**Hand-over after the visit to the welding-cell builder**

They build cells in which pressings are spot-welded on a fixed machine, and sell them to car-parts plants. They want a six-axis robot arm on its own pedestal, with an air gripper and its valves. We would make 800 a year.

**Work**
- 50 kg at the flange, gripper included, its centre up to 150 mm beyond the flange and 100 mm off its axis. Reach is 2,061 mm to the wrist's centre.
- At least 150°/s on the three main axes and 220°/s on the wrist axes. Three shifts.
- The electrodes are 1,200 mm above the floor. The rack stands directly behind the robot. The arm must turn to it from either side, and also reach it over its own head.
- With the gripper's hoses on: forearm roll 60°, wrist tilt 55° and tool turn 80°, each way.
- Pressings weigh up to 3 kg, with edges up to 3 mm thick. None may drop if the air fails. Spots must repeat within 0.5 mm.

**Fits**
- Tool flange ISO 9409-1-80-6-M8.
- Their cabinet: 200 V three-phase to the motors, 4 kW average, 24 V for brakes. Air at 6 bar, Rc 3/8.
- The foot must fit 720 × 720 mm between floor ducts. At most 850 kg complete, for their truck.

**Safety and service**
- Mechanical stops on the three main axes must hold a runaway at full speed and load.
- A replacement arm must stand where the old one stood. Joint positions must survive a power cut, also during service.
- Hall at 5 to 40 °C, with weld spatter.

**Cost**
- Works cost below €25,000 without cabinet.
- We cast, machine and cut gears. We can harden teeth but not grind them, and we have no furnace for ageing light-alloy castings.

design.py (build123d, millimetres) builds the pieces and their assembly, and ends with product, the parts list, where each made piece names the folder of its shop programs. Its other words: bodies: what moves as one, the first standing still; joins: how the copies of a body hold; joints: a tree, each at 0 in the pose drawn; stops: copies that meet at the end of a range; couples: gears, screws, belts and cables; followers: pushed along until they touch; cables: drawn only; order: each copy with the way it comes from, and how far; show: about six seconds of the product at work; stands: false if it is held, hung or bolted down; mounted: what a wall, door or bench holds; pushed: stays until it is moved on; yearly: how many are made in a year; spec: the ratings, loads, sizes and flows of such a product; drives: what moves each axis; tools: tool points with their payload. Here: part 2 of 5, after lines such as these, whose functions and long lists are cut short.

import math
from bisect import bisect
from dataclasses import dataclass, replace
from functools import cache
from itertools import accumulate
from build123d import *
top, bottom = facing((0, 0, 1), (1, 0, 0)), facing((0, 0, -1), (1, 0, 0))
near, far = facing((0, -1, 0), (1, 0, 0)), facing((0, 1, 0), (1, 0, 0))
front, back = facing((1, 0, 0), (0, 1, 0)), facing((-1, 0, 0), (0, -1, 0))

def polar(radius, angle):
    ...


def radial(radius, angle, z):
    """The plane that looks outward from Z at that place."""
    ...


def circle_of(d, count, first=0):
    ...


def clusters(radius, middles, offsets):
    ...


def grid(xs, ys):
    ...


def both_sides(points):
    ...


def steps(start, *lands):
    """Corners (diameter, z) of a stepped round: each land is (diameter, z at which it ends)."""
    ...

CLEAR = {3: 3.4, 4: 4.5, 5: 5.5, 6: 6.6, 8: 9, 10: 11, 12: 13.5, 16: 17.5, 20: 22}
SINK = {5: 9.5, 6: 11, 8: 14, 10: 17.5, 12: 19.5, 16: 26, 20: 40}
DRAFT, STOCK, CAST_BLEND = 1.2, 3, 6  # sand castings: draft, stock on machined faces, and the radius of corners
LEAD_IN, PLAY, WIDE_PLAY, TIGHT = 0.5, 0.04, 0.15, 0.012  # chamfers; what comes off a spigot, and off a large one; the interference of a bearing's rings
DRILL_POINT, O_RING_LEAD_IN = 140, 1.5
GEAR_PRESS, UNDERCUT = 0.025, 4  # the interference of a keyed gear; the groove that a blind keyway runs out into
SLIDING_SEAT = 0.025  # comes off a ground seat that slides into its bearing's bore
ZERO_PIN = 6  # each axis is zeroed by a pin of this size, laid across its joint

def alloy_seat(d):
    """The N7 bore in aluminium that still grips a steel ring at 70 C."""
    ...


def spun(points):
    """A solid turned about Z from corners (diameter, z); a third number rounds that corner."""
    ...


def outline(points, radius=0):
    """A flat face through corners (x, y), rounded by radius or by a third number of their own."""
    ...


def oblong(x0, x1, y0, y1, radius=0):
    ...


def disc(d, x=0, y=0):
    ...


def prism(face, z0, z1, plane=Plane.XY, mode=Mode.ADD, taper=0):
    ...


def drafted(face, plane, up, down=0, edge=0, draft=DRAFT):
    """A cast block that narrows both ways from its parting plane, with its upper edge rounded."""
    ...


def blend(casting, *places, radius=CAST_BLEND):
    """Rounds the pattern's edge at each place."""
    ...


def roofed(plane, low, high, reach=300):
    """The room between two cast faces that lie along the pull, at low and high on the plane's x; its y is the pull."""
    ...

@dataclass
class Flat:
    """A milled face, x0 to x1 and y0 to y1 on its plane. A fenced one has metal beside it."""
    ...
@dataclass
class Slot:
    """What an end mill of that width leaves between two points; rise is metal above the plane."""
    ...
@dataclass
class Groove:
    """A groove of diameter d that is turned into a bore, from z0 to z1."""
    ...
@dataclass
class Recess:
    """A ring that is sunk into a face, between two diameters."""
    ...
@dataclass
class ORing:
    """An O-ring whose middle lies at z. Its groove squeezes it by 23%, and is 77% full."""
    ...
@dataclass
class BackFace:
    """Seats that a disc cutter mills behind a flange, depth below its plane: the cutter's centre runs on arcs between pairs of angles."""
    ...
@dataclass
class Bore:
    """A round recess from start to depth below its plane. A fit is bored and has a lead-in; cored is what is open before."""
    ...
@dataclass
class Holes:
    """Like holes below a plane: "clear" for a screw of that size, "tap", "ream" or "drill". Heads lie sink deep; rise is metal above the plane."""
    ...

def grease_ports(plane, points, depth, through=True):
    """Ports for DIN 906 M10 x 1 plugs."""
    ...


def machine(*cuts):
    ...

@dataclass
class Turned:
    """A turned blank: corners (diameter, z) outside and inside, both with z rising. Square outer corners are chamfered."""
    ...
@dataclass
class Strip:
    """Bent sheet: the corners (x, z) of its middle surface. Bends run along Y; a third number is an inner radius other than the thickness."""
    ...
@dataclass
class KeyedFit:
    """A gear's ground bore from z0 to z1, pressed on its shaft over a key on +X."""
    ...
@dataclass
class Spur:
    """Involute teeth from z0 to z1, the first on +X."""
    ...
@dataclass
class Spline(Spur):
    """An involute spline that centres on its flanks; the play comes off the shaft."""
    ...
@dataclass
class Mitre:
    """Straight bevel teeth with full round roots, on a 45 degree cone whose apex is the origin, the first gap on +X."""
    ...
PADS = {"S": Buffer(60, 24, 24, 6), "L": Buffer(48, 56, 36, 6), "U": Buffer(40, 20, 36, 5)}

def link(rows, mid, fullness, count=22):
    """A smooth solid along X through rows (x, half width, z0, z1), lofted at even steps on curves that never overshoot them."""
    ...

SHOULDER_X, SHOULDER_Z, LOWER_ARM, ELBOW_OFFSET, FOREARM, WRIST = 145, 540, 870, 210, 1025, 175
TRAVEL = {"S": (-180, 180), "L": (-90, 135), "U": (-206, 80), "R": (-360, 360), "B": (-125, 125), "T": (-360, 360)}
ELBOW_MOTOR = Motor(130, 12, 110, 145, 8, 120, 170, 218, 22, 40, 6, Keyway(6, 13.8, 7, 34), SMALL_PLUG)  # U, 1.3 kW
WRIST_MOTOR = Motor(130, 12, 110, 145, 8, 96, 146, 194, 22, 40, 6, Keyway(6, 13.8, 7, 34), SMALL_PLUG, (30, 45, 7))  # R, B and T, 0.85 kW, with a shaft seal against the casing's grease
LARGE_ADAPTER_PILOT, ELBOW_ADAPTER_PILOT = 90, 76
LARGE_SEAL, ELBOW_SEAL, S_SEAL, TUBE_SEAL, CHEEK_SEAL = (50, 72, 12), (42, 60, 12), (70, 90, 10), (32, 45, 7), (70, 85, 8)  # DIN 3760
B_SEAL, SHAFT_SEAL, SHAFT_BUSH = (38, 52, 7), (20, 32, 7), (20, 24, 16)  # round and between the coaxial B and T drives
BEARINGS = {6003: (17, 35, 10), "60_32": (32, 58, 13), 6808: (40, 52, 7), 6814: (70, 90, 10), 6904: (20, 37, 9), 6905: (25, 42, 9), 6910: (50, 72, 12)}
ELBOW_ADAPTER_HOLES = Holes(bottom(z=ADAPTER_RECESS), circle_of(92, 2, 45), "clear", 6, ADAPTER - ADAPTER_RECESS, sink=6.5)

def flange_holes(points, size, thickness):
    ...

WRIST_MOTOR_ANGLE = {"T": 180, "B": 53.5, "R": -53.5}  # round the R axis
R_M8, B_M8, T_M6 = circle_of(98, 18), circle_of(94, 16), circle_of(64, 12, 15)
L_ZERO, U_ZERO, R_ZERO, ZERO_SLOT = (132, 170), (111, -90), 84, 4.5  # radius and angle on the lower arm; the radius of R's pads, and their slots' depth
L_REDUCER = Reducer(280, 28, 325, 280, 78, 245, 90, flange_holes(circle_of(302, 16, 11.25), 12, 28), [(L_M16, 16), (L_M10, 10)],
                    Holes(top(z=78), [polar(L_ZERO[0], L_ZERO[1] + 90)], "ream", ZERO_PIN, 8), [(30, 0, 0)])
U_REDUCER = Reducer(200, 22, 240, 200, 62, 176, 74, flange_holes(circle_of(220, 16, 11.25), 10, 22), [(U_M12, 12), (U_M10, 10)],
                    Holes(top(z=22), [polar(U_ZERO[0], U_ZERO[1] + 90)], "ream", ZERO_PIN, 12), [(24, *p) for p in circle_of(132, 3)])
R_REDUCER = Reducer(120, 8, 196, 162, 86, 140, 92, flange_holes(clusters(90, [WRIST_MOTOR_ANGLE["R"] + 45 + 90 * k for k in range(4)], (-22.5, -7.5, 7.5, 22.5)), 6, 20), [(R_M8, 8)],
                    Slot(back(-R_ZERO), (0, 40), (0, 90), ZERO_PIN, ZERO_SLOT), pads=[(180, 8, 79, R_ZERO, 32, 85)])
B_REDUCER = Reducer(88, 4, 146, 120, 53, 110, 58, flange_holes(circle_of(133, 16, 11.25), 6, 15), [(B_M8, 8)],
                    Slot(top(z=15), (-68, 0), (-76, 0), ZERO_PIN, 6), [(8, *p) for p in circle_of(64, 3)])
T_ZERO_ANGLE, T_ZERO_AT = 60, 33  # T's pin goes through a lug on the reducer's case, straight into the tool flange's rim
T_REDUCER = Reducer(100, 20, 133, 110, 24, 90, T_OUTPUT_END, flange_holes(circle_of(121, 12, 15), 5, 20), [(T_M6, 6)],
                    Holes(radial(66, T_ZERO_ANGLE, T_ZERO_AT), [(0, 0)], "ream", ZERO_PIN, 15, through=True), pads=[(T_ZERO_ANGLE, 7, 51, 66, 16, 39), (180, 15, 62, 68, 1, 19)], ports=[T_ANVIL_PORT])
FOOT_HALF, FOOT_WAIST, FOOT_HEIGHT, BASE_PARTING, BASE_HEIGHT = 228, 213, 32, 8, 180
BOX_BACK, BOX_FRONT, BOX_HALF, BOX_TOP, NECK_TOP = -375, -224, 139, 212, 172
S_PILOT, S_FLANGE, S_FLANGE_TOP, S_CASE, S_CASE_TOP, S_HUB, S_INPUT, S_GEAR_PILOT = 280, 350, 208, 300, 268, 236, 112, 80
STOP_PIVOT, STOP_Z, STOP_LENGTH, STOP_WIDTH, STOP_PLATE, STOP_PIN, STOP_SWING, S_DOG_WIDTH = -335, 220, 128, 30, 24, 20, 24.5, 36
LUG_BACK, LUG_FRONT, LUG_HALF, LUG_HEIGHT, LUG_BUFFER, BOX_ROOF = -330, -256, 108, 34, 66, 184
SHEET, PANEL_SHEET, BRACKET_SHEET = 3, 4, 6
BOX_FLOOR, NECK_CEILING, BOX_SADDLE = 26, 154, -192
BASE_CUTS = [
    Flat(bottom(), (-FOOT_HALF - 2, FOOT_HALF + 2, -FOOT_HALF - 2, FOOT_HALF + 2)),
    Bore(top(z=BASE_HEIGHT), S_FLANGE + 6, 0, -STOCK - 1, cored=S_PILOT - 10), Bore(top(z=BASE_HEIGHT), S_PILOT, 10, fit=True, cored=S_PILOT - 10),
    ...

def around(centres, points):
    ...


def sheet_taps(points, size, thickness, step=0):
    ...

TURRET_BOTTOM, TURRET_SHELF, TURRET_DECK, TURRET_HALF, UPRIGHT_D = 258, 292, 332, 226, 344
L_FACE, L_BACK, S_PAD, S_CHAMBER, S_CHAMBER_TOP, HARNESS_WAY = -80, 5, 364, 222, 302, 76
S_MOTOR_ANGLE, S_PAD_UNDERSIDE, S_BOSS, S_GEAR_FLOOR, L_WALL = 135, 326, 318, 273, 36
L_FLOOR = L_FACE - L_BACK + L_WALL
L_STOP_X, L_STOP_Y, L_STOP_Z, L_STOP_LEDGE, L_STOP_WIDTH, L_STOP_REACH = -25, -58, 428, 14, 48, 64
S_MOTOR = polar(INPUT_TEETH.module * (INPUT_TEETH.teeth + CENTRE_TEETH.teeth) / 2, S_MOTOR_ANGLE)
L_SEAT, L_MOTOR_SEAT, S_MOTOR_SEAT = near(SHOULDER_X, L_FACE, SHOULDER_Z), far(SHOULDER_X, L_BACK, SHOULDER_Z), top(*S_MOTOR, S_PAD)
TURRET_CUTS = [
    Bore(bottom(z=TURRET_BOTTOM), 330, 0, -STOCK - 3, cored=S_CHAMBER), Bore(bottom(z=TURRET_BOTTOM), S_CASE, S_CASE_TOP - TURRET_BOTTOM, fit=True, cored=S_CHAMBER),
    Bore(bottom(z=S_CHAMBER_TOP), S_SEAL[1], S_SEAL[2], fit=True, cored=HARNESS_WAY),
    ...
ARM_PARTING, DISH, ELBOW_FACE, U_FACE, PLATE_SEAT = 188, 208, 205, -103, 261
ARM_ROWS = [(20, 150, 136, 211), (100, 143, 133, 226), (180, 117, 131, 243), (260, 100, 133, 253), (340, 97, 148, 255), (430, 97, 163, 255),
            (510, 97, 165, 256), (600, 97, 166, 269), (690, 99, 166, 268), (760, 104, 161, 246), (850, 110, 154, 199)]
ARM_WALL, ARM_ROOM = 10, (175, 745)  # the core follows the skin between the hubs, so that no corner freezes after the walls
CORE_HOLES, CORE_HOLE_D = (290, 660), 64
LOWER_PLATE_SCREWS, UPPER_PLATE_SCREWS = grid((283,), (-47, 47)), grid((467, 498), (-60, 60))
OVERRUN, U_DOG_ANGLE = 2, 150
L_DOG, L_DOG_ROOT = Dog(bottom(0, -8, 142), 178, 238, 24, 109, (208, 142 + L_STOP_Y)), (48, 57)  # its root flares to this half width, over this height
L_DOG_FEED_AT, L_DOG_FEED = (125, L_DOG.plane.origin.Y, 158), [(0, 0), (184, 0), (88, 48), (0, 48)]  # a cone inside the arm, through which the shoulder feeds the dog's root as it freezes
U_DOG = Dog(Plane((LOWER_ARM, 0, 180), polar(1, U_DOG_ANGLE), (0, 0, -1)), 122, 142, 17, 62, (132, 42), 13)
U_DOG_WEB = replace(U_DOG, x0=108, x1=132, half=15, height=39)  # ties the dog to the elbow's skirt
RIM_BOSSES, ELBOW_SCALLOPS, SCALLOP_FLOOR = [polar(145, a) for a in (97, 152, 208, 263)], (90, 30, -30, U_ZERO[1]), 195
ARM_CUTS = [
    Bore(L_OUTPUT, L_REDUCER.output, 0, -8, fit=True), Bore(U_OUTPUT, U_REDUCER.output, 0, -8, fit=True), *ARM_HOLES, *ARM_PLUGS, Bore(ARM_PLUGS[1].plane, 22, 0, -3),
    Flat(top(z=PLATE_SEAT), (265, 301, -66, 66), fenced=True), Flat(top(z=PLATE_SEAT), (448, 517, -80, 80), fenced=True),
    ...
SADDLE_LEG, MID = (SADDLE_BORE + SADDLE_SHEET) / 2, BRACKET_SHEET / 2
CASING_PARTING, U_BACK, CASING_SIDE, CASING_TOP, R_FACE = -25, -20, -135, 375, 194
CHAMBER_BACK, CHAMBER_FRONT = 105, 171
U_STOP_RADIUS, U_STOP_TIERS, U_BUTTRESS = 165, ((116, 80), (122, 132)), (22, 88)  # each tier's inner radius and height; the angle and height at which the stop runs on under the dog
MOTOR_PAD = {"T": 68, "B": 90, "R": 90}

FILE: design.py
CHAMBER_SECTION = [(-120, 190), (-109, 174), (-109, 140), (-64, 92), (94, 92), (94, 338), (66, 351), (-58, 351), (-109, 306), (-109, 246), (-120, 230)]
PINION_TEETH, R_PINION_TEETH = Spur(1.5, 40, 40, 54), Spur(1.5, 40, 62, 76)
T_WHEEL_TEETH, B_WHEEL_TEETH, R_WHEEL_TEETH = Spur(1.5, 72, 108, 122), Spur(1.5, 72, 130, 144), Spur(1.5, 72, 152, 166)
WRIST_MOTOR_AT = {axis: polar(1.5 * (PINION_TEETH.teeth + T_WHEEL_TEETH.teeth) / 2, angle) for axis, angle in WRIST_MOTOR_ANGLE.items()}
R_PINION_SCREW, R_PINION_BEARING, T_WHEEL_BEARING = 74, 82, T_WHEEL_TEETH.z0 - BEARINGS[6905][2]
WRIST_PINION = Turned(steps(7, (38, PINION_TEETH.z0), (PINION_TEETH.tip, PINION_TEETH.z1)), steps(7, (WRIST_MOTOR.shaft, 43), (CLEAR[6], PINION_TEETH.z1)))
R_PINION = Turned(steps(7, (38, R_PINION_TEETH.z0), (R_PINION_TEETH.tip, R_PINION_TEETH.z1), (22, R_PINION_BEARING), (17 + TIGHT, 92), (16.2, 93.1), (17, 96)),
                  steps(7, (WRIST_MOTOR.shaft, 43), (CLEAR[6], R_PINION_SCREW), (SINK[6], 96)))
T_SPLINE, B_SPLINE = Spline(0.8, 22, T_WHEEL_BEARING - 3, T_WHEEL_TEETH.z1), Spline(0.8, 36, B_WHEEL_TEETH.z0, 162)  # the forearm's shafts slide into them
# The T and B gears are held both ways: a circlip on the hub, and a plate over the bearing's outer ring. The plates' screws are driven through holes in the gears
RETAINER, T_RETAINER, B_RETAINER, T_RETAINER_SCREWS, R_WHEEL_SCREWS = 2, (37, 66), (48, 82), circle_of(54, 3), circle_of(70, 6)
T_CIRCLIP, SNAP_RING, SHAFT_CIRCLIP = (23.9, 29.9, 1.2), (38.5, 43.1, 1.5), (30.2, 37, 1.5)  # DIN 471 25, SW 40 and DIN 472 35, as they sit in their grooves
B_WHEEL_RING = R_WHEEL_TEETH.z0 + BEARINGS[6808][2]
T_WHEEL = Turned(steps(T_SPLINE.z0, (24.9, T_WHEEL_BEARING - 1.3), (T_CIRCLIP[0], T_WHEEL_BEARING), (25 + TIGHT, T_WHEEL_TEETH.z0), (T_WHEEL_TEETH.tip, T_WHEEL_TEETH.z1)), steps(T_SPLINE.z0, (T_SPLINE.bore, T_SPLINE.z1)))
T_WHEEL_CUTS = [Recess(bottom(z=T_WHEEL_TEETH.z0), 30, 76, 8), Holes(bottom(z=T_WHEEL_TEETH.z0 + 8), T_RETAINER_SCREWS, "drill", 12, 6, through=True)]
B_WHEEL = Turned(steps(B_WHEEL_TEETH.z0, (B_WHEEL_TEETH.tip, B_WHEEL_TEETH.z1), (43, R_WHEEL_TEETH.z0), (40 + TIGHT, B_WHEEL_RING), (SNAP_RING[0], B_WHEEL_RING + 1.6), (39.8, B_SPLINE.z1)),
                 steps(B_WHEEL_TEETH.z0, (B_SPLINE.bore, B_SPLINE.z1)))
B_WHEEL_HOLES = Holes(bottom(z=B_WHEEL_TEETH.z0), R_WHEEL_SCREWS, "drill", 10, 14, through=True)
T_RETAINER_HOLES, B_RETAINER_HOLES = flange_holes(T_RETAINER_SCREWS, 4, RETAINER), flange_holes(R_WHEEL_SCREWS, 5, RETAINER)
R_WHEEL_PILOT, R_INPUT, R_BORE, R_SPIGOT, ROOT_PILOT, ROOT_FACE = 48, 84, 38, 70, 122, 333
R_WHEEL = Turned(steps(R_WHEEL_TEETH.z0, (R_WHEEL_TEETH.tip, R_WHEEL_TEETH.z1)), steps(R_WHEEL_TEETH.z0, (52 - TIGHT, B_WHEEL_RING), (R_WHEEL_PILOT, R_WHEEL_TEETH.z1)))
R_WHEEL_HOLES = Holes(bottom(z=R_WHEEL_TEETH.z0), R_WHEEL_SCREWS, "clear", 5, 14)
R_OUTPUT, TUBE_SEAL_AT, CUP_FLOOR = R_FACE + R_REDUCER.output_end, 293, 300
ROOT_CLUSTERS = (45, 135, 225, 315)
ROOT_SCREWS, ROOT_DOWEL = clusters(68, ROOT_CLUSTERS, (-19, 0, 19)), [(0, 69)]
OUTPUT_FLANGE = Turned(steps(R_OUTPUT, (158, ROOT_FACE), (ROOT_PILOT - WIDE_PLAY, ROOT_FACE + 4)), steps(R_OUTPUT, (R_SPIGOT, R_OUTPUT + 4), (R_BORE, TUBE_SEAL_AT), (TUBE_SEAL[1], CUP_FLOOR), (115, ROOT_FACE + 4)))
OUTPUT_FLANGE_HOLES = [Holes(top(z=CUP_FLOOR), R_M8, "clear", 8, CUP_FLOOR - R_OUTPUT), Holes(top(z=ROOT_FACE), ROOT_SCREWS, "tap", 8, 17), Holes(top(z=ROOT_FACE), ROOT_DOWEL, "ream", 6, 8)]

R_SEAT, U_SEAT, U_MOTOR_SEAT, SIDE_SEAT = front(R_FACE, 0, ELBOW_OFFSET), near(0, U_FACE), far(0, U_BACK), near(0, CASING_SIDE)
T_BOSS = front(T_WHEEL_TEETH.z0, 0, ELBOW_OFFSET)
MOTOR_SEATS = {axis: back(MOTOR_PAD[axis], y, ELBOW_OFFSET + z) for axis, (y, z) in WRIST_MOTOR_AT.items()}
MOTOR_CORNERS = {axis: [polar(WRIST_MOTOR.bolt_circle / 2, a) for a in angles] for axis, angles in {"T": (45, 135, 315), "B": (45, 135, 225), "R": (135, 225, 315)}.items()}
ELBOW_BRACKET_SCREWS, GUIDE_SCREWS, VALVE_FOOT_SCREWS = grid((129, 168), (160, 262)), grid((121, 155), (291,)), grid((116, 168), (20, 52))
CASING_PLUGS = [grease_ports(near(125, -126, 116), [(0, 0)], 12, through=False), grease_ports(far(138, 118, 320), [(0, 0)], 24),
                grease_ports(far(0, U_BACK + STOCK), [(0, 79)], 33)]  # the wrist gears' inlet; their outlet and U's inlet
T_RETAINER_TAPS = Holes(T_BOSS, T_RETAINER_SCREWS, "tap", 4, 9.5)
USER_PAD_HOLES = Holes(near(86, -155, 207), [(0, -15), (0, 15)], "tap", 6, 10)
CASING_CUTS = [
    Bore(U_SEAT, 246, 0, -STOCK - 1, cored=188), Bore(U_SEAT, U_REDUCER.pilot, U_REDUCER.pilot_length + 2, fit=True, cored=188, lead=O_RING_LEAD_IN), U_REDUCER.seat(U_SEAT, 21),
    Flat(SIDE_SEAT, (104, 210, 130, 330), fenced=True), Holes(SIDE_SEAT, ELBOW_BRACKET_SCREWS + GUIDE_SCREWS, "tap", 8, 15), *CASING_PLUGS, Holes(CASING_PLUGS[0].plane, [(0, 0)], "drill", 6, 46, through=True),
    USER_PAD_HOLES, Flat(U_MOTOR_SEAT, (-70, 70, -70, 70), fenced=True), Bore(U_MOTOR_SEAT, ELBOW_ADAPTER_PILOT, 31, fit=True),
    Holes(U_MOTOR_SEAT, ELBOW_MOTOR.holes.points, "tap", 8, 20), Holes(U_MOTOR_SEAT, ELBOW_ADAPTER_HOLES.points, "tap", 6, 19),
    Bore(R_SEAT, R_REDUCER.flange + 4, 0, -6, cored=112), Bore(R_SEAT, R_REDUCER.pilot, R_FACE - CHAMBER_FRONT + 2, fit=True, cored=112), R_REDUCER.seat(R_SEAT, 17),
    Bore(T_BOSS, T_RETAINER[1] + 6, 0, -STOCK - 1), Bore(T_BOSS, alloy_seat(42), BEARINGS[6905][2], fit=True), Bore(T_BOSS, 36, T_WHEEL_TEETH.z0 - T_SPLINE.z0 + 1, BEARINGS[6905][2]), T_RETAINER_TAPS,
    Flat(MOTOR_SEATS["T"], (-135, 135, -68, 84), 7, True, 63), Flat(back(MOTOR_PAD["B"], 0, ELBOW_OFFSET), (-130, 16, -204, 205), 7, True, 63),
    *[cut for axis, seat in MOTOR_SEATS.items() for cut in (Bore(seat, WRIST_MOTOR.spigot, 5, fit=True), Bore(seat, 66, CHAMBER_BACK - MOTOR_PAD[axis] + 2, 5),
                                                            Holes(seat, MOTOR_CORNERS[axis], "tap", 8, 18))],
    Bore(MOTOR_SEATS["R"], 35 + TIGHT, R_PINION_BEARING + 11, CHAMBER_FRONT - MOTOR_PAD["R"], fit=True), Bore(MOTOR_SEATS["R"], 28, 98, R_PINION_BEARING + 11),
    Flat(top(z=CASING_TOP), (80, 204, -72, 86), 7), Holes(top(z=CASING_TOP), VALVE_FOOT_SCREWS, "tap", 8, 15)]

# Sheet pieces on the casing's near side: x along the forearm, y toward the casing's top, z outward.
GUARD_REACH, GUARD_INSIDE, GUARD_CORNER, GUARD_ANGLE = 155, 52, (236, 21), 61
ELBOW_BRACKET = Strip(BRACKET_SHEET, [(118, MID), (302, MID), (302, GUARD_REACH - MID), (250, GUARD_REACH - MID)])  # it rises beyond the lower arm's sweep
GUARD = Strip(SHEET, [(-37, 1.5), (-1.5, 1.5), (-1.5, GUARD_INSIDE + 4.5), (-86, GUARD_INSIDE + 4.5)])
GUARD_ON_BRACKET = Pos(*GUARD_CORNER, GUARD_REACH) * Rot(0, 0, GUARD_ANGLE - 90)
GUARD_HOLES = Holes(bottom(), [(-27, -114), (-27, -138)], "drill", 6, SHEET, through=True)  # for self-clinching studs
GUARD_CLIP_HOLE = Holes(bottom(z=SHEET + GUARD_INSIDE), [(-66, -50)], "clear", 6, SHEET)
GUARD_TIE_HOLES = Holes(GUARD_CLIP_HOLE.plane, GUARD_HOLES.points, "drill", 5, SHEET, through=True)
GUARD_SCREWS = [(place.position.X, -place.position.Y) for place in GUARD_HOLES.seats(GUARD_ON_BRACKET)]
ELBOW_BRACKET_HOLES = [flange_holes(ELBOW_BRACKET_SCREWS, 8, BRACKET_SHEET), Holes(bottom(z=GUARD_REACH - BRACKET_SHEET), GUARD_SCREWS, "clear", 6, BRACKET_SHEET)]
GUIDE_HOLES = flange_holes(GUIDE_SCREWS, 8, BRACKET_SHEET)

VALVE_SHEET, VALVE_ANGLE_SHEET, VALVE_PLATE_Y, VALVE_PLATE = 5, 8, -16, (-26, 308, 414, 768)
VALVE_PLATE_SCREWS = [(112, 449), (172, 449)]
VALVE_BRACKET = Strip(VALVE_ANGLE_SHEET, [(-66, 4), (-VALVE_PLATE_Y - 4, 4, 12), (-VALVE_PLATE_Y - 4, 96)])  # a quarter turn round, as on the turret
VALVE_BRACKET_HOLES = [flange_holes([(-y, x) for x, y in VALVE_FOOT_SCREWS], 8, VALVE_ANGLE_SHEET),
                       Holes(front(-VALVE_PLATE_Y, 0, -CASING_TOP), VALVE_PLATE_SCREWS, "tap", 8, VALVE_ANGLE_SHEET, through=True)]
MAIN_VALVE_AT, GRIP_VALVE_AT, BANK_AT, VALVE_FOOT, VALVE_HEIGHT = (36, 504), (40, 722), (234, 638), 20, 66
MAIN_VALVE_HOLES, GRIP_VALVE_HOLES = flange_holes([(44, -42), (44, 24)], 5, VALVE_FOOT), flange_holes([(-26, -52), (60, -52)], 5, VALVE_FOOT)
BANK_HOLES, BANK_VALVES = flange_holes(grid((-28, 44), (-110, 110)), 5, VALVE_FOOT), [(0, 48 * (k - 1.5)) for k in range(4)]
VALVE_CLIP_HOLE = flange_holes([(294, 426)], 6, VALVE_SHEET)
VALVE_PLATE_HOLES = [flange_holes(VALVE_PLATE_SCREWS, 8, VALVE_SHEET), VALVE_CLIP_HOLE,
                     sheet_taps(around([MAIN_VALVE_AT], MAIN_VALVE_HOLES.points) + around([GRIP_VALVE_AT], GRIP_VALVE_HOLES.points) + around([BANK_AT], BANK_HOLES.points), 5, VALVE_SHEET)]


def coil_sockets(points):
    return Holes(top(z=VALVE_HEIGHT), points, "tap", 3, 8)


# ---------------------------------------------------------------- forearm and wrist

ROOT, ROOT_D, ROOT_LENGTH = ROOT_FACE - FOREARM, 156, 70
HEAD_D, HEAD_HALF, HEAD_FLOOR, HEAD_BORE, HEAD_CORE, NOSE, NOSE_BORE, NECK_CORE = 104, 44, 34, 68, 62, 40, 65, 54
FOREARM_SHAPE = [(0, ROOT + ROOT_LENGTH - 2), (118, ROOT + ROOT_LENGTH - 2), (103, -490, 900), (98, -370, 900), (104, -235, 300),
                 (108, -195, 60), (80, -132, 90), (77, -30), (0, -30)]
FOREARM_CORE = 86  # straight, so that the wall grows from the waist toward the risers on the root and the swell
FOREARM_ROOM = [(0, ROOT - 52), (94, ROOT - 40), (94, ROOT + ROOT_LENGTH), (FOREARM_CORE, ROOT + ROOT_LENGTH + 20), (FOREARM_CORE, -215, 50), (61, -138, 50), (61, -98, 6),
                (NECK_CORE, -90, 6), (NECK_CORE, 100), (0, 106)]
CARTRIDGE_PILOT, CARTRIDGE_D, CHEEK_IN, CHEEK_OUT, RING_OUT, RING_BORE, RING_D = 45, 70, 47, 66, -88, 152, 196
CARTRIDGE_SCREWS = [polar(28.5, a) for a in (45, 110, 250, 315)]
ROOT_HOLES = Holes(back(ROOT), ROOT_SCREWS, "clear", 8, ROOT_LENGTH + 0.5)
B_SEAT = near(0, -HEAD_HALF)
# The B pinion runs in a steel cartridge with its own seal. It is built up with both drive shafts, slides in through the nose onto a shim, and two screws through the neck hold it
B_CARTRIDGE_D, B_BEARINGS, B_CARTRIDGE_END, NECK_SCREWS, NECK_SEAT = 60, (36, 63), 82, grid((-58, -48), (0,)), 39
SHIM, MITRE_BACK = 0.5, 30  # each bevel gear is set by a shim, chosen from 0.3 to 0.7; another takes the play out of the B pinion's bearings
B_O_RING, NOSE_O_RING = ORing(57, 1.5, 40), ORing(62, 1.5, -3)
B_CARTRIDGE = Turned(steps(B_BEARINGS[0], *B_O_RING.lands(B_CARTRIDGE_D - PLAY), (B_CARTRIDGE_D - PLAY, B_CARTRIDGE_END)),
                     steps(B_BEARINGS[0], (52 + TIGHT, B_BEARINGS[0] + BEARINGS[6808][2]), (47, B_BEARINGS[1]), (52 + TIGHT, B_CARTRIDGE_END)))
B_CARTRIDGE_HOLES = Holes(radial(B_CARTRIDGE_D / 2, 180, 0), [(-x, y) for x, y in NECK_SCREWS], "tap", 5, 7, through=True)
NECK_HOLES = Holes(far(0, NECK_SEAT), NECK_SCREWS, "clear", 5, 10)
TELL_TALE = Holes(far(-100, 40), [(0, 0)], "drill", 4, 11, through=True)  # grease that gets past a seal shows here
NOSE_HALF, NOSE_PLATE, NOSE_SPIGOT, NOSE_SCREWS = 34.5, 3, 5.5, grid((-29, 29), (-25, 25))
NOSE_COVER = Turned(steps(-NOSE_SPIGOT, *NOSE_O_RING.lands(NOSE_BORE - PLAY), (NOSE_BORE - PLAY, 0), (92, NOSE_PLATE)))
NOSE_OUTLINE = (-NOSE_HALF, NOSE_HALF, -NOSE_HALF, NOSE_HALF, 10)
NOSE_HOLES, NOSE_PLUG = flange_holes(NOSE_SCREWS, 4, NOSE_PLATE), grease_ports(top(z=NOSE_PLATE), [(0, 0)], NOSE_PLATE + NOSE_SPIGOT)
STEADY_D, STEADY_AT, STEADY_END = 100, ROOT_FACE + 5, ROOT_FACE + 22  # a bearing in the root carries the drive tube, which floats in it lengthwise
STEADY = Turned(steps(STEADY_AT, (STEADY_D + 2 * PLAY, STEADY_END)), steps(STEADY_AT, (52, STEADY_END - BEARINGS["60_32"][2]), (BEARINGS["60_32"][1] - TIGHT, STEADY_END)))
ROOT_WASHER, ROOT_SEATS = (8.4, 15, 1.6), flange_holes(ROOT_SCREWS, 8, ROOT_FACE + ROOT_LENGTH)
FOREARM_CUTS = [
    Bore(B_SEAT, B_REDUCER.flange + 4, 0, -STOCK - 2, cored=HEAD_CORE), Bore(B_SEAT, B_REDUCER.pilot, 4.5, fit=True, cored=HEAD_CORE), replace(B_REDUCER.seat(B_SEAT, 11.5), run_out=2),
    Bore(B_SEAT, HEAD_BORE, HEAD_HALF + HEAD_FLOOR, 4.5, cored=HEAD_CORE), Slot(far(0, HEAD_HALF), *NECK_SCREWS, 10, HEAD_HALF - NECK_SEAT), NECK_HOLES, TELL_TALE,
    Bore(far(0, HEAD_HALF), HEAD_D + 4, 0, -STOCK - 3), Bore(far(0, HEAD_HALF), CARTRIDGE_PILOT, 11, fit=True), Holes(far(0, HEAD_HALF), CARTRIDGE_SCREWS, "tap", 5, 10, through=True),
    Bore(back(ROOT), ROOT_D + 4, 0, -STOCK - 2, cored=92), Bore(back(ROOT), ROOT_PILOT, 5, fit=True, cored=92), ROOT_HOLES, Holes(back(ROOT), ROOT_DOWEL, "ream", 6.05, 9),
    BackFace(back(ROOT), ROOT_LENGTH, 88, [(a - 17, a + 17) for a in ROOT_CLUSTERS]),
    Flat(front(NOSE), (-NOSE_HALF - 0.5, -4, -NOSE_HALF - 0.5, NOSE_HALF + 0.5), 34, True), Flat(front(NOSE), (-16, 58, -48, 48), 13, True), Holes(front(NOSE), NOSE_SCREWS, "tap", 4, 10.5, run_out=2),
    Bore(back(ROOT), STEADY_D, STEADY_END - ROOT_FACE, 5, fit=True, cored=92), Slot(near(ROOT, -R_ZERO), (-4, 0), (48, 0), ZERO_PIN, ZERO_SLOT),
    Bore(front(NOSE), NOSE_BORE, NOSE + B_BEARINGS[0] - 1, fit=True, cored=NECK_CORE, lead=1), Bore(front(), B_CARTRIDGE_D, B_CARTRIDGE_END + SHIM, B_BEARINGS[0] - 1, fit=True, cored=NECK_CORE, lead=1)]

B_MITRE, T_MITRE = Mitre(3, 20, 9, 26), Mitre(2.5, 16, 7, 17)
MITRE_FIT, SPUR_FIT = KeyedFit(14, T_MITRE.face, MITRE_BACK - SHIM), KeyedFit(17, CHEEK_OUT, 80)
B_PINION_SPLINE, B_PINION_RING = replace(B_SPLINE, z0=50, z1=B_CARTRIDGE_END + 4), B_BEARINGS[1] + BEARINGS[6808][2] + SHIM
B_PINION = B_MITRE.blank([(43, B_BEARINGS[0]), (40 + TIGHT, B_PINION_RING - 0.1), (SNAP_RING[0], B_PINION_RING + SNAP_RING[2]), (39.8, B_CARTRIDGE_END - B_SEAL[2] - 1), (B_SEAL[0], B_CARTRIDGE_END)],
                         [(35 - TIGHT, MITRE_BACK + 10), (SHAFT_SEAL[1], B_PINION_SPLINE.z0), (B_SPLINE.bore, B_PINION_SPLINE.z1)], (B_SEAL[0] - 3, B_PINION_SPLINE.z1))
B_PINION_GROOVE = Groove(35, SHAFT_CIRCLIP[1], MITRE_BACK - 1.6, MITRE_BACK)
B_BEVEL = B_MITRE.blank([(44, HEAD_HALF - SHIM)], [(14, HEAD_HALF - SHIM)])
B_BEVEL_HOLES = Holes(bottom(z=B_MITRE.face), circle_of(28, 4, 45), "clear", 5, HEAD_HALF - SHIM - B_MITRE.face, sink=9.5)
MITRE_GEAR = T_MITRE.blank([(22, MITRE_FIT.z1)], [(MITRE_FIT.d, MITRE_FIT.z1)])
CROSS_END = SPUR_FIT.z1 - 0.5
CROSS_PINION = T_MITRE.blank([(24, HEAD_FLOOR - SHIM), (20 + TIGHT, SPUR_FIT.z0 - 0.5), (SPUR_FIT.d + GEAR_PRESS, CROSS_END)], [(0, CROSS_END)])
CROSS_PINION_HOLE = Holes(top(z=CROSS_END), [(0, 0)], "tap", 6, 12)
# The tube's front spline is bonded into the B pinion up to its shoulder, which also seals it.
HOB_ROOM, TUBE_SHOULDER, SHAFT_SHOULDER, SHAFT_END = 11, FOREARM - B_PINION_SPLINE.z1, FOREARM - MITRE_BACK - 10, FOREARM - T_MITRE.face - 0.5
# Both are straightened after hardening, so that the shaft runs clear of the tube's bore. The tube is ground at its lands only, the shaft over its whole span
TUBE_D, SHAFT_D, TUBE_LAND, SHAFT_LAND = 33, 20.6, STEADY_END + 2, 22
TUBE_TRACK = TUBE_SEAL[0] - SLIDING_SEAT
TUBE_SPLINES = [B_SPLINE, replace(B_SPLINE, z0=TUBE_SHOULDER + HOB_ROOM, z1=FOREARM - B_PINION_SPLINE.z0 - 1, backlash=0.09)]  # the bonded end stays soft
DRIVE_TUBE = Turned([*B_SPLINE.shaft(HOB_ROOM), (B_SPLINE.tip, B_SPLINE.z1 + HOB_ROOM),
                     *steps(B_SPLINE.z1 + HOB_ROOM + 4, (TUBE_TRACK, TUBE_LAND), (TUBE_D, TUBE_SHOULDER), (B_SPLINE.neck, TUBE_SPLINES[1].z0), (B_SPLINE.tip, TUBE_SPLINES[1].z1))],
                    steps(B_SPLINE.z0, (SHAFT_BUSH[1], B_SPLINE.z0 + SHAFT_BUSH[2]), (23, TUBE_SPLINES[1].z1)))
SHAFT_SPLINE, SHAFT_FIT = replace(T_SPLINE, z0=T_SPLINE.z0 + 2), replace(MITRE_FIT, z0=FOREARM - MITRE_FIT.z1, z1=FOREARM - MITRE_FIT.z0)

DRIVE_SHAFT = Turned([*SHAFT_SPLINE.shaft(HOB_ROOM), (T_SPLINE.tip, T_SPLINE.z1 + HOB_ROOM),
                      *steps(T_SPLINE.z1 + HOB_ROOM + 1, (SHAFT_BUSH[0], B_SPLINE.z0 + SHAFT_LAND), (SHAFT_D, SHAFT_SHOULDER - SHAFT_LAND), (SHAFT_SEAL[0], SHAFT_SHOULDER - 2)), (19, SHAFT_SHOULDER),
                      *steps(SHAFT_SHOULDER, (17 + TIGHT, FOREARM - MITRE_BACK - 0.3), (MITRE_FIT.d + GEAR_PRESS, SHAFT_END))])
DRIVE_SHAFT_HOLE = Holes(top(z=SHAFT_END), [(0, 0)], "tap", 6, 12)
CARTRIDGE = Turned(steps(HEAD_FLOOR, (CARTRIDGE_PILOT - PLAY, HEAD_HALF), (CARTRIDGE_D + TIGHT, CHEEK_OUT)), steps(HEAD_FLOOR, (37 - TIGHT, HEAD_FLOOR + 9), (33, CHEEK_OUT - 9), (37 - TIGHT, CHEEK_OUT)))
CARTRIDGE_HOLES = Holes(top(z=CHEEK_OUT), CARTRIDGE_SCREWS, "clear", 5, CHEEK_OUT - HEAD_HALF, sink=6)
CROSS_FLOOR, CROSS_FLANGE = 55, 66  # the second cartridge is gasketed all round on a floor within the cheek
SECOND_CARTRIDGE = Turned(steps(HEAD_FLOOR, (CARTRIDGE_PILOT - PLAY, CROSS_FLOOR), (CROSS_FLANGE, CHEEK_OUT - 5), (CARTRIDGE_PILOT, CHEEK_OUT)), CARTRIDGE.inside)
SECOND_CARTRIDGE_HOLES = Holes(top(z=CHEEK_OUT - 5), CARTRIDGE_SCREWS, "clear", 5, CHEEK_OUT - 5 - CROSS_FLOOR)
FIRST_SPUR, SECOND_SPUR = Spur(1.5, 68, 69, SPUR_FIT.z1), Spur(1.5, 48, 69, SPUR_FIT.z1)
CROSS_X = FIRST_SPUR.module * (FIRST_SPUR.teeth + SECOND_SPUR.teeth) / 2
END_WASHER = (6.6, 22, 2)
BEARING_SPACER = Turned(steps(HEAD_FLOOR + 9, (25, CHEEK_OUT - 9)), steps(HEAD_FLOOR + 9, (20.1, CHEEK_OUT - 9)))  # takes the end screw's pull past the balls


def spur_blank(teeth):
    return Turned(steps(CHEEK_OUT, (25, teeth.z0), (teeth.tip, teeth.z1)), steps(CHEEK_OUT, (SPUR_FIT.d, teeth.z1)))


T_FACE, BRIDGE_R = WRIST - 14 - T_REDUCER.output_end, 30
CHEEK_OUTLINE = both_sides([(-68, 38), (-34, 70), (48, 70), (T_FACE, 47)])
COVER_HEIGHT, COVER_WALL, COVER_SCREWS = 29, 5, both_sides([(-43, 48), (50, 57), (122, 36)])
COVER_HOLES = Holes(top(z=COVER_HEIGHT), COVER_SCREWS, "clear", 5, COVER_HEIGHT, sink=13)
COVER_PLUG = grease_ports(top(z=COVER_HEIGHT), [(CROSS_X / 2, 0)], 9)
COVER_CUTS = [Flat(bottom(), (-72, T_FACE + 4, -74, 74)), COVER_HOLES, COVER_PLUG]
RING_SEAT, CHEEK_SEAT, CROSS_SEAT, T_SEAT = near(0, RING_OUT), far(0, CHEEK_OUT), far(CROSS_X, CHEEK_OUT), front(T_FACE)
RING_SCREWS = circle_of(172, 12, 15)
WRIST_PLUG = grease_ports(Plane(Pos(120, 0, -74) * Rot(0, 153, 0)), [(0, 0)], 12, through=False)  # the wrist's outlet, square to the cone
B_ZERO = Holes(back(-RING_D / 2, -57.5), [(0, 0)], "ream", ZERO_PIN, 24, through=True)
WRIST_CUTS = [
    Flat(CHEEK_SEAT, (-72, T_FACE + 8, -74, 74), 6), Bore(CHEEK_SEAT, alloy_seat(90), 10, fit=True, cored=76), Bore(CHEEK_SEAT, CHEEK_SEAL[1], 20, 10, fit=True, cored=76),
    Bore(CROSS_SEAT, CROSS_FLANGE + 1, CHEEK_OUT - CROSS_FLOOR), Bore(CROSS_SEAT, CARTRIDGE_PILOT, 58, CHEEK_OUT - CROSS_FLOOR, fit=True),
    Holes(far(CROSS_X, CROSS_FLOOR), CARTRIDGE_SCREWS, "tap", 5, 11.5), Holes(CHEEK_SEAT, COVER_SCREWS, "tap", 5, 11),
    Bore(RING_SEAT, RING_D + 24, 0, -6, cored=144), Bore(RING_SEAT, RING_BORE, 6, fit=True, cored=144), Bore(RING_SEAT, RING_BORE - 1, 69, 6, cored=100), Holes(RING_SEAT, RING_SCREWS, "tap", 8, 18),
    Flat(T_SEAT, (-76, 70, -76, 76), 6), Bore(T_SEAT, T_REDUCER.pilot, T_REDUCER.pilot_length + 1, fit=True, cored=56), T_REDUCER.seat(T_SEAT, 11.5),
    B_ZERO, WRIST_PLUG, Holes(WRIST_PLUG.plane, [(0, 0)], "drill", 6, 52, through=True)]
SIDE_RIM, SIDE_CROWN, SIDE_FLOOR = 18, 32, B_REDUCER.output_end + HEAD_HALF + RING_OUT
SIDE_FLANGE = Turned([*steps(-4, (RING_BORE - WIDE_PLAY, 0), (RING_D, SIDE_RIM - 4)), (RING_D - 7, SIDE_RIM), (154, SIDE_RIM), (118, 27), (112, SIDE_CROWN)],
                     steps(-4, (126, SIDE_FLOOR - 4), (B_REDUCER.output, SIDE_FLOOR), (74, SIDE_FLOOR + 2), (0, SIDE_CROWN)))  # the recess leads the grease from the inlet to the reducer's ways
SIDE_FLANGE_HOLES = [Holes(top(z=SIDE_CROWN), B_M8, "clear", 8, SIDE_CROWN - SIDE_FLOOR, sink=8.5), Holes(top(z=SIDE_RIM), RING_SCREWS, "clear", 8, SIDE_RIM, sink=8.5),
                     grease_ports(top(z=SIDE_CROWN), [(0, 12)], SIDE_CROWN - SIDE_FLOOR), Holes(top(z=SIDE_RIM), [polar(86, a) for a in (150, 180)], "tap", 8, SIDE_RIM, through=True),
                     Holes(top(z=SIDE_CROWN), [(0, 0)], "drill", 4, 3)]
# ISO 9409-1-80-6-M8: register 100 h8, bore 50 H7, six M8 and one pin hole 8 H7 on a circle of 80.
TOOL_SCREWS, TOOL_PIN, TOOL_BORE = circle_of(80, 6, 30), [(40, 0)], 50
TOOL_FLANGE = Turned(steps(-16, (100 - PLAY, 0)), steps(-16, (T_REDUCER.output, -14), (24, -6), (TOOL_BORE, 0)))
TOOL_FLANGE_HOLES = [Holes(top(), T_M6, "clear", 6, 14, sink=7), Holes(top(), TOOL_SCREWS, "tap", 8, 16, through=True), Holes(top(), TOOL_PIN, "ream", 8, 8)]
T_ZERO = Holes(radial(50, T_ZERO_ANGLE, T_FACE + T_ZERO_AT - WRIST), [(0, 0)], "ream", ZERO_PIN, 8, point=118)

# ---------------------------------------------------------------- gripper, in the flange's coordinates

TOOL_PLATE, GRIPPER_Y, JAW_X, JAW_STROKE, CYLINDER_HEIGHT, CYLINDER_FOOT = 30, 112, -110, 10, 54, 38
TOOL_PLATE_OUTLINE = [(-68, -25), (-35, -60), (35, -60), (68, -25), (68, 148), (-84, 148), (-84, 62), (-68, 46)]
CYLINDER_SCREWS, BAR_SCREWS = grid((-62, 4), (GRIPPER_Y - 24, GRIPPER_Y + 24)), grid((-36, 44), (GRIPPER_Y - 18, GRIPPER_Y + 18))
TOOL_CLIP_HOLE = Holes(bottom(), [(58, -136)], "tap", 6, 12)
TOOL_SPIGOT, GRIPPER_DOWEL, GRIPPER_DOWELS = 5, (6, 45), grid((-52, 8), (GRIPPER_Y,))  # the plate centres in the flange; two dowels through it locate bar and cylinder
DOWEL_PROUD = (GRIPPER_DOWEL[1] - TOOL_PLATE) / 2
TOOL_PLATE_HOLES = [Holes(top(z=TOOL_PLATE), TOOL_SCREWS, "clear", 8, TOOL_PLATE, sink=16), Holes(top(z=TOOL_PLATE), BAR_SCREWS, "tap", 8, 17),
                    Holes(bottom(), [(x, -y) for x, y in CYLINDER_SCREWS], "tap", 8, 17), Holes(bottom(), TOOL_PIN, "ream", 8.05, 9), Bore(top(z=TOOL_PLATE), 36, TOOL_PLATE + TOOL_SPIGOT + 0.5), TOOL_CLIP_HOLE,
                    Holes(top(z=TOOL_PLATE), GRIPPER_DOWELS, "ream", GRIPPER_DOWEL[0], TOOL_PLATE, through=True)]
BAR, BAR_TOP = (-150, 60, GRIPPER_Y - 35, GRIPPER_Y + 35), 92
BAR_POCKETS = [Flat(top(z=BAR_TOP - 42), (*ends, GRIPPER_Y - 15, GRIPPER_Y + 28), 42, True) for ends in ((-142, -48), (-24, 32))]  # to spare U their weight
BAR_HOLES = [Holes(top(z=BAR_TOP), BAR_SCREWS, "clear", 8, BAR_TOP - TOOL_PLATE, sink=22), Holes(near(0, BAR[2], 61), [(-132, -16), (-132, 16), (-70, 0), (-10, 0)], "tap", 8, 12),
             Holes(bottom(z=TOOL_PLATE), [(x, -y) for x, y in GRIPPER_DOWELS], "ream", GRIPPER_DOWEL[0] + 0.05, DOWEL_PROUD + 1)]
CYLINDER_HOLES = Holes(bottom(z=-CYLINDER_FOOT), TOOL_PLATE_HOLES[2].points, "clear", 8, CYLINDER_FOOT, sink=8, rise=CYLINDER_HEIGHT - CYLINDER_FOOT)
JAW = (JAW_X - 22, JAW_X + 22, GRIPPER_Y - 28, GRIPPER_Y + 28)
JAW_SEAT, JAW_FACE = 4, TOOL_PLATE - JAW_STROKE
JAW_HOLES = Holes(top(JAW_X, GRIPPER_Y, JAW_FACE), circle_of(32, 2, 90), "clear", 6, JAW_FACE - JAW_SEAT, sink=7)
ROD_HOLES = Holes(top(JAW_X, GRIPPER_Y, JAW_SEAT), JAW_HOLES.points, "tap", 6, 13)
CHECK_SEAT, CHECK_HEIGHT, CHECK_PORTS, CHECK_REACH = far(JAW_X, GRIPPER_Y + 36, -27), 24, (-12, 0, 12), -40  # on the cylinder's ports
CHECK_HOLES = flange_holes([(-21, 0), (21, 0)], 5, CHECK_HEIGHT)
CHECK_TAPS = Holes(CHECK_SEAT, CHECK_HOLES.points, "tap", 5, 12.5)

# ---------------------------------------------------------------- castings: each as its pattern, its core and the finished piece


def base_pattern():
    with BuildPart() as base:
        parting = top(z=BASE_PARTING)
        side = [(-FOOT_HALF, FOOT_HALF, 55), (-100, FOOT_HALF, 30), (-78, FOOT_WAIST, 30), (78, FOOT_WAIST, 30), (100, FOOT_HALF, 30), (FOOT_HALF, FOOT_HALF, 55), (FOOT_HALF, 120, 30), (FOOT_WAIST, 98, 30)]
        add(drafted(outline(both_sides(side)), parting, FOOT_HEIGHT - BASE_PARTING, BASE_PARTING + STOCK, edge=4))
        add(spun([(0, 20), (382, 20), (380, FOOT_HEIGHT - 1), (S_FLANGE + 4, FOOT_HEIGHT + 1, 8), (S_FLANGE - 3, BASE_HEIGHT + STOCK), (0, BASE_HEIGHT + STOCK)]))
        with BuildPart(mode=Mode.PRIVATE) as rib:
            loft([top(z=FOOT_HEIGHT - 6) * oblong(150, 212, -15, 15, 10), top(z=NECK_TOP - 2) * oblong(150, 194, -11, 11, 8)])
            fillet(rib.faces().sort_by(Axis.Z)[-1].edges(), 4)
        with PolarLocations(0, 4, 45):
            add(rib.part)
        add(drafted(oblong(BOX_FRONT - 20, -150, 7 - BOX_HALF, BOX_HALF - 7, 8), parting, NECK_TOP - BASE_PARTING, edge=4))
        add(drafted(oblong(BOX_FRONT, -100, 14 - BOX_HALF, BOX_HALF - 14, 8), parting, NECK_TOP - BASE_PARTING - 4, edge=4))
        add(drafted(oblong(BOX_BACK - 14, BOX_FRONT, -BOX_HALF, BOX_HALF, 11), parting, BOX_TOP - BASE_PARTING, edge=5))
        add(drafted(disc(48, STOP_PIVOT), top(z=BOX_TOP - 2), STOP_Z + STOCK + 2 - BOX_TOP, draft=3))
        for side in 1, -1:
            foot = STOP_WIDTH / 2 + PADS["S"].height + 0.3 - (STOP_Z + STOP_PLATE / 2 - BOX_TOP + 2) * math.tan(math.radians(DRAFT))
            slant = [(x, (x - STOP_PIVOT) * math.tan(math.radians(STOP_SWING)) + foot / math.cos(math.radians(STOP_SWING))) for x in (LUG_BACK, LUG_FRONT)]
            lug = outline([(x, side * y) for x, y in (*slant, (LUG_FRONT, LUG_HALF), (LUG_BACK, LUG_HALF))], 4)
            add(drafted(lug, top(z=BOX_TOP - 2), LUG_HEIGHT + 2, edge=2))
        blend(base, *[(x, y, 100) for x, y in grid([133], [-115, 115]) + grid([-115, 115], [-133, 133])])  # the ribs' roots
    return base.part


def base_core():
    with BuildPart() as core:
        add(spun([(0, -40), (324, -40), (328, BASE_PARTING), (324, 120, 20), (S_PILOT - 2 * STOCK, 142, 8), (S_PILOT - 10, 215), (0, 215)]))
        prism(oblong(-108, 108, BOX_FLOOR, NECK_CEILING, 14), 100, -BOX_BACK, back())
        prism(oblong(-117, 117, BOX_FLOOR, 194, 8), 14 - BOX_FRONT, 10 - BOX_BACK, back())
        prism(outline(both_sides([(STOP_PIVOT - 20, 22, 18), (LUG_BACK + 4, 22, 6), (LUG_BACK + 4, BOX_HALF), (BOX_FRONT, BOX_HALF)])), BOX_ROOF, BOX_TOP, mode=Mode.SUBTRACT)
        add(drafted(oblong(BOX_BACK - 50, BOX_BACK + 20, -BOX_HALF - 6, BOX_HALF + 6, 8), top(z=BASE_PARTING), BOX_TOP, 6).split(back(BOX_BACK - STOCK)))
    return core.part


def make_base():
    with BuildPart() as base:
        add(base_pattern())
        add(base_core(), mode=Mode.SUBTRACT)
        machine(*BASE_CUTS)
    return base.part


LEVEL = Plane((0, 0, 0), (0, 0, 1), (-1, 0, 0))


def turret_pattern():
    tiers = [(outline(both_sides([(-258, 0, 0), (-255, 110), (-150, TURRET_HALF), (165, TURRET_HALF), (204, 130), (207, 0, 0)]), 36), TURRET_SHELF),
             (disc(324), TURRET_DECK), (outline(both_sides([(-129, 0, 0), (-124, TURRET_HALF - 5), (122, TURRET_HALF - 5), (127, 0, 0)]), 8), TURRET_DECK - 1),
             (outline([(-208, 0, 0), (-126, -32, 20), (-66, -32, 20), (-46, 0, 0), (-46, 14, 0), (33, 14, 0), (31, 114, 20), (-63, 208, 20), (-108, 208, 20), (-205, 108, 20)]), S_PAD + 2 * STOCK)]
    with BuildPart() as turret:
        for plan, height in tiers:
            add(Solid.extrude(top(z=TURRET_BOTTOM - 10) * plan, (0, 0, 130)) & roofed(LEVEL, TURRET_BOTTOM - 4, height))
        with BuildSketch(mode=Mode.PRIVATE) as upright:
            add(disc(UPRIGHT_D, SHOULDER_X, SHOULDER_Z))
            add(outline([(48, 270), (205, 270), (252, 300, 6), (261, 320, 4), (216, 368, CAST_BLEND), (284, 442), (48, 442)]))
            ledge, seat = L_STOP_X - L_STOP_LEDGE, L_STOP_X - STOCK - 1
            add(outline([(-26, 556, 0), (seat, 520, 0), (seat, L_STOP_Z + 12, 0), (ledge, L_STOP_Z + 4, 0), (ledge, L_STOP_Z - 22, 6), (60, 394, 0), (60, 556, 0)]))  # the seat of L's backward stop
            fillet(upright.vertices().sort_by_distance((48, 395, 0))[0], 14)
        add(drafted(upright.face(), near(), STOCK - L_FACE, L_BACK + STOCK))
        add(drafted(oblong(196, 240, STOP_Z, 300, 5), near(), S_DOG_WIDTH / 2, S_DOG_WIDTH / 2))  # the dog of the S stop
        add(L_SEAT * spun([(0, L_FACE - 10), (83, L_FACE - 10), (82, L_FACE), (84, L_FLOOR), (268, L_FLOOR, 12), (L_REDUCER.pilot - 2 * STOCK, STOCK + 1), (0, STOCK + 1)]), mode=Mode.SUBTRACT)
        blend(turret, *[(x, y, TURRET_DECK - 4) for x, y in ((-125, -158), (0, -TURRET_HALF), (123, -158), (123, 158), (0, TURRET_HALF))])  # the deck's rim
        blend(turret, *[(x, y, TURRET_SHELF - 3) for x, y in ((-125, -158), (123, -158), (123, 158))])  # and its root
    return turret.part


def turret_core():
    with BuildPart() as core:
        add(spun([(0, 230), (S_CHAMBER, 230), (S_CHAMBER, S_CHAMBER_TOP, 4), (HARNESS_WAY, S_CHAMBER_TOP), (HARNESS_WAY, 324), (104, 340), (104, 378), (0, 392)]))
        pocket = [(-192, 10), (-156, 0), (-150, 52), (-128, 58), (-112, 42), (-106, -17), (-72, -17), (-52, 40), (16, 70), (16, 102), (-42, 112), (-58, 128), (-46, 164), (-74, 192), (-102, 192), (-190, 102)]
        prism(outline(pocket, 10), 281, S_PAD_UNDERSIDE)  # under the motor, round the bosses of the turret's screws
        prism(disc(92, *S_MOTOR), S_BOSS, S_PAD_UNDERSIDE, mode=Mode.SUBTRACT, taper=-30)  # the boss of the pinion's bearing
        prism(disc(58, *S_MOTOR), S_GEAR_FLOOR, 290)
        add(Solid.extrude(top(z=290) * disc(48, *S_MOTOR), (0, 0, 90)) & roofed(LEVEL, TURRET_BOTTOM - 4, S_PAD + 2 * STOCK))
        add(drafted(oblong(-53, 42, 355, 375), near(), 26, 30))
        prism(oblong(64, 196, 281, 372, 12), 8, 66, near())  # in the upright's root
        for x0, y0, y1 in (-18, 120, 199), (-108, -199, -120):  # open below, and walled off from the grease
            prism(oblong(x0, 106, y0, y1, 10).cut(disc(324)), 240, 298)
        add(drafted(oblong(-128, 122, 215, TURRET_BOTTOM - 8), near(), 215, 215))
        add(Solid.extrude(top(z=240) * outline(both_sides([(-126, 0), (-120, 210), (114, 210), (120, 0)])), (0, 0, 30)).cut(roofed(LEVEL, TURRET_BOTTOM - 4, S_PAD)))
    return core.part


def make_turret():
    with BuildPart() as turret:
        add(turret_pattern())
        add(turret_core(), mode=Mode.SUBTRACT)
        machine(*TURRET_CUTS)
    return turret.part


def lower_arm_pattern():
    elbow = Pos(LOWER_ARM, 0, 0)
    with BuildPart() as arm:
        add(link(ARM_ROWS, ARM_PARTING, 6))
        add(elbow * spun([(0, ELBOW_FACE - 1), (180, ELBOW_FACE - 1), (270, 280), (0, 280)]), mode=Mode.SUBTRACT)
        add(Rot(0, 0, 180) * spun([(0, 124), (316, 124, 3), (322, ARM_PARTING), (319, DISH + 10, 8), (0, DISH + 10)]))
        add(elbow * spun([(0, 140), (234, 140, 3), (238, ARM_PARTING), (232, 197, 10), (206, ELBOW_FACE, 10), (0, ELBOW_FACE)]))
        add(drafted(oblong(160, 200, 90, 158, 8), top(z=ARM_PARTING), 14, 26, edge=4, draft=3))  # the lugs for the optional limit switches of L and U
        add(drafted(oblong(722, 752, -120, -80, 12), top(z=ARM_PARTING), 10, 14, edge=4, draft=3))
        add(Rot(0, 0, 180) * spun([(0, DISH), (254, DISH, 8), (390, DISH + 68), (0, DISH + 68)]), mode=Mode.SUBTRACT)
        add(Rot(0, 0, 180) * spun([(0, 120), (294, 120), (290, 162, 3), (238, 162), (236, 167), (0, 167)]), mode=Mode.SUBTRACT)
        add(elbow * spun([(0, 130), (212, 130), (209, 169, 3), (170, 169), (168, 174), (0, 174)]), mode=Mode.SUBTRACT)
        add([dog.solid() for dog in (L_DOG, U_DOG, U_DOG_WEB)])
        loft([L_DOG.plane * oblong(L_DOG.x0 - 4, L_DOG.x1 + 6, -L_DOG_ROOT[0], L_DOG_ROOT[0], 8), L_DOG.plane.offset(L_DOG_ROOT[1]) * oblong(L_DOG.x0 + 2, L_DOG.x1 - 2, 2 - L_DOG.half, L_DOG.half - 2, 3)])
        add([drafted(disc(28, x, y), top(z=DISH - 1), 11, draft=20) for x, y in RIM_BOSSES])
        for x, y in LOWER_PLATE_SCREWS + UPPER_PLATE_SCREWS:
            add(drafted(disc(26, x, y), top(z=PLATE_SEAT - 15), 15 + STOCK, draft=8))
        blend(arm, (LOWER_ARM - 117, 0, 249), radius=15)  # where the limb falls to the elbow
    return arm.part


def lower_arm_prints():
    return [Pos(x, 0, 0) * spun([(0, 95), (CORE_HOLE_D - 6, 95), (CORE_HOLE_D + 4, ARM_PARTING + 8), (0, ARM_PARTING + 8)]) for x in CORE_HOLES]


def lower_arm_core():
    with BuildPart() as core:
        add(link([(x, half - ARM_WALL, z0 + ARM_WALL, z1 - ARM_WALL) for x, half, z0, z1 in ARM_ROWS], ARM_PARTING, 6))
        split(bisect_by=front(ARM_ROOM[0]))
        split(bisect_by=back(ARM_ROOM[1]))
        add(drafted(oblong(140, 268, -150, 150, 30), top(z=138), 24, draft=35), mode=Mode.SUBTRACT)  # the wall under the L dog is thicker from side to side
        add(Pos(*L_DOG_FEED_AT) * spun(L_DOG_FEED), mode=Mode.SUBTRACT)
        add(lower_arm_prints())
    return core.part


def make_lower_arm():
    with BuildPart() as arm:
        add(lower_arm_pattern())
        add(lower_arm_core(), mode=Mode.SUBTRACT)
        machine(*ARM_CUTS)
    return arm.part


def u_stop_face(end, side):
    """The room that the dog's buffer needs, when it stands past that end of travel."""
    flank, wide = Vector(U_DOG.buffer[0], U_DOG.half).rotate(Axis.Z, -U_DOG.splay).Y, 2 * U_STOP_RADIUS
    reach = flank + PADS["U"].height - 3.3  # less the draft of both castings
    return Rot(0, 0, 90 + U_DOG_ANGLE + end + side * (OVERRUN + U_DOG.splay)) * Pos(0, side * (reach - wide)) * oblong(-wide, wide, -wide, wide)


def u_stop(parting):
    """A ring's sector about U, whose low end is a buttress."""
    (backward, forward), (angle, step) = TRAVEL["U"], U_BUTTRESS
    with BuildPart() as stop:
        for inside, height in U_STOP_TIERS:
            sector = disc(2 * U_STOP_RADIUS).cut(disc(2 * inside)).cut(u_stop_face(backward, -1)).cut(u_stop_face(forward - angle, 1))
            add(drafted(sector.face(), parting, height))
        add(drafted(u_stop_face(forward, 1), parting, 2 * step, draft=-DRAFT).split(parting.offset(step)), mode=Mode.SUBTRACT)
        fillet(stop.edges().filter_by(GeomType.LINE).filter_by(lambda edge: abs(parting.to_local_coords(edge.center()).Z - step) < 0.1).sort_by(Axis.Z)[-1], 4)
    return stop.part
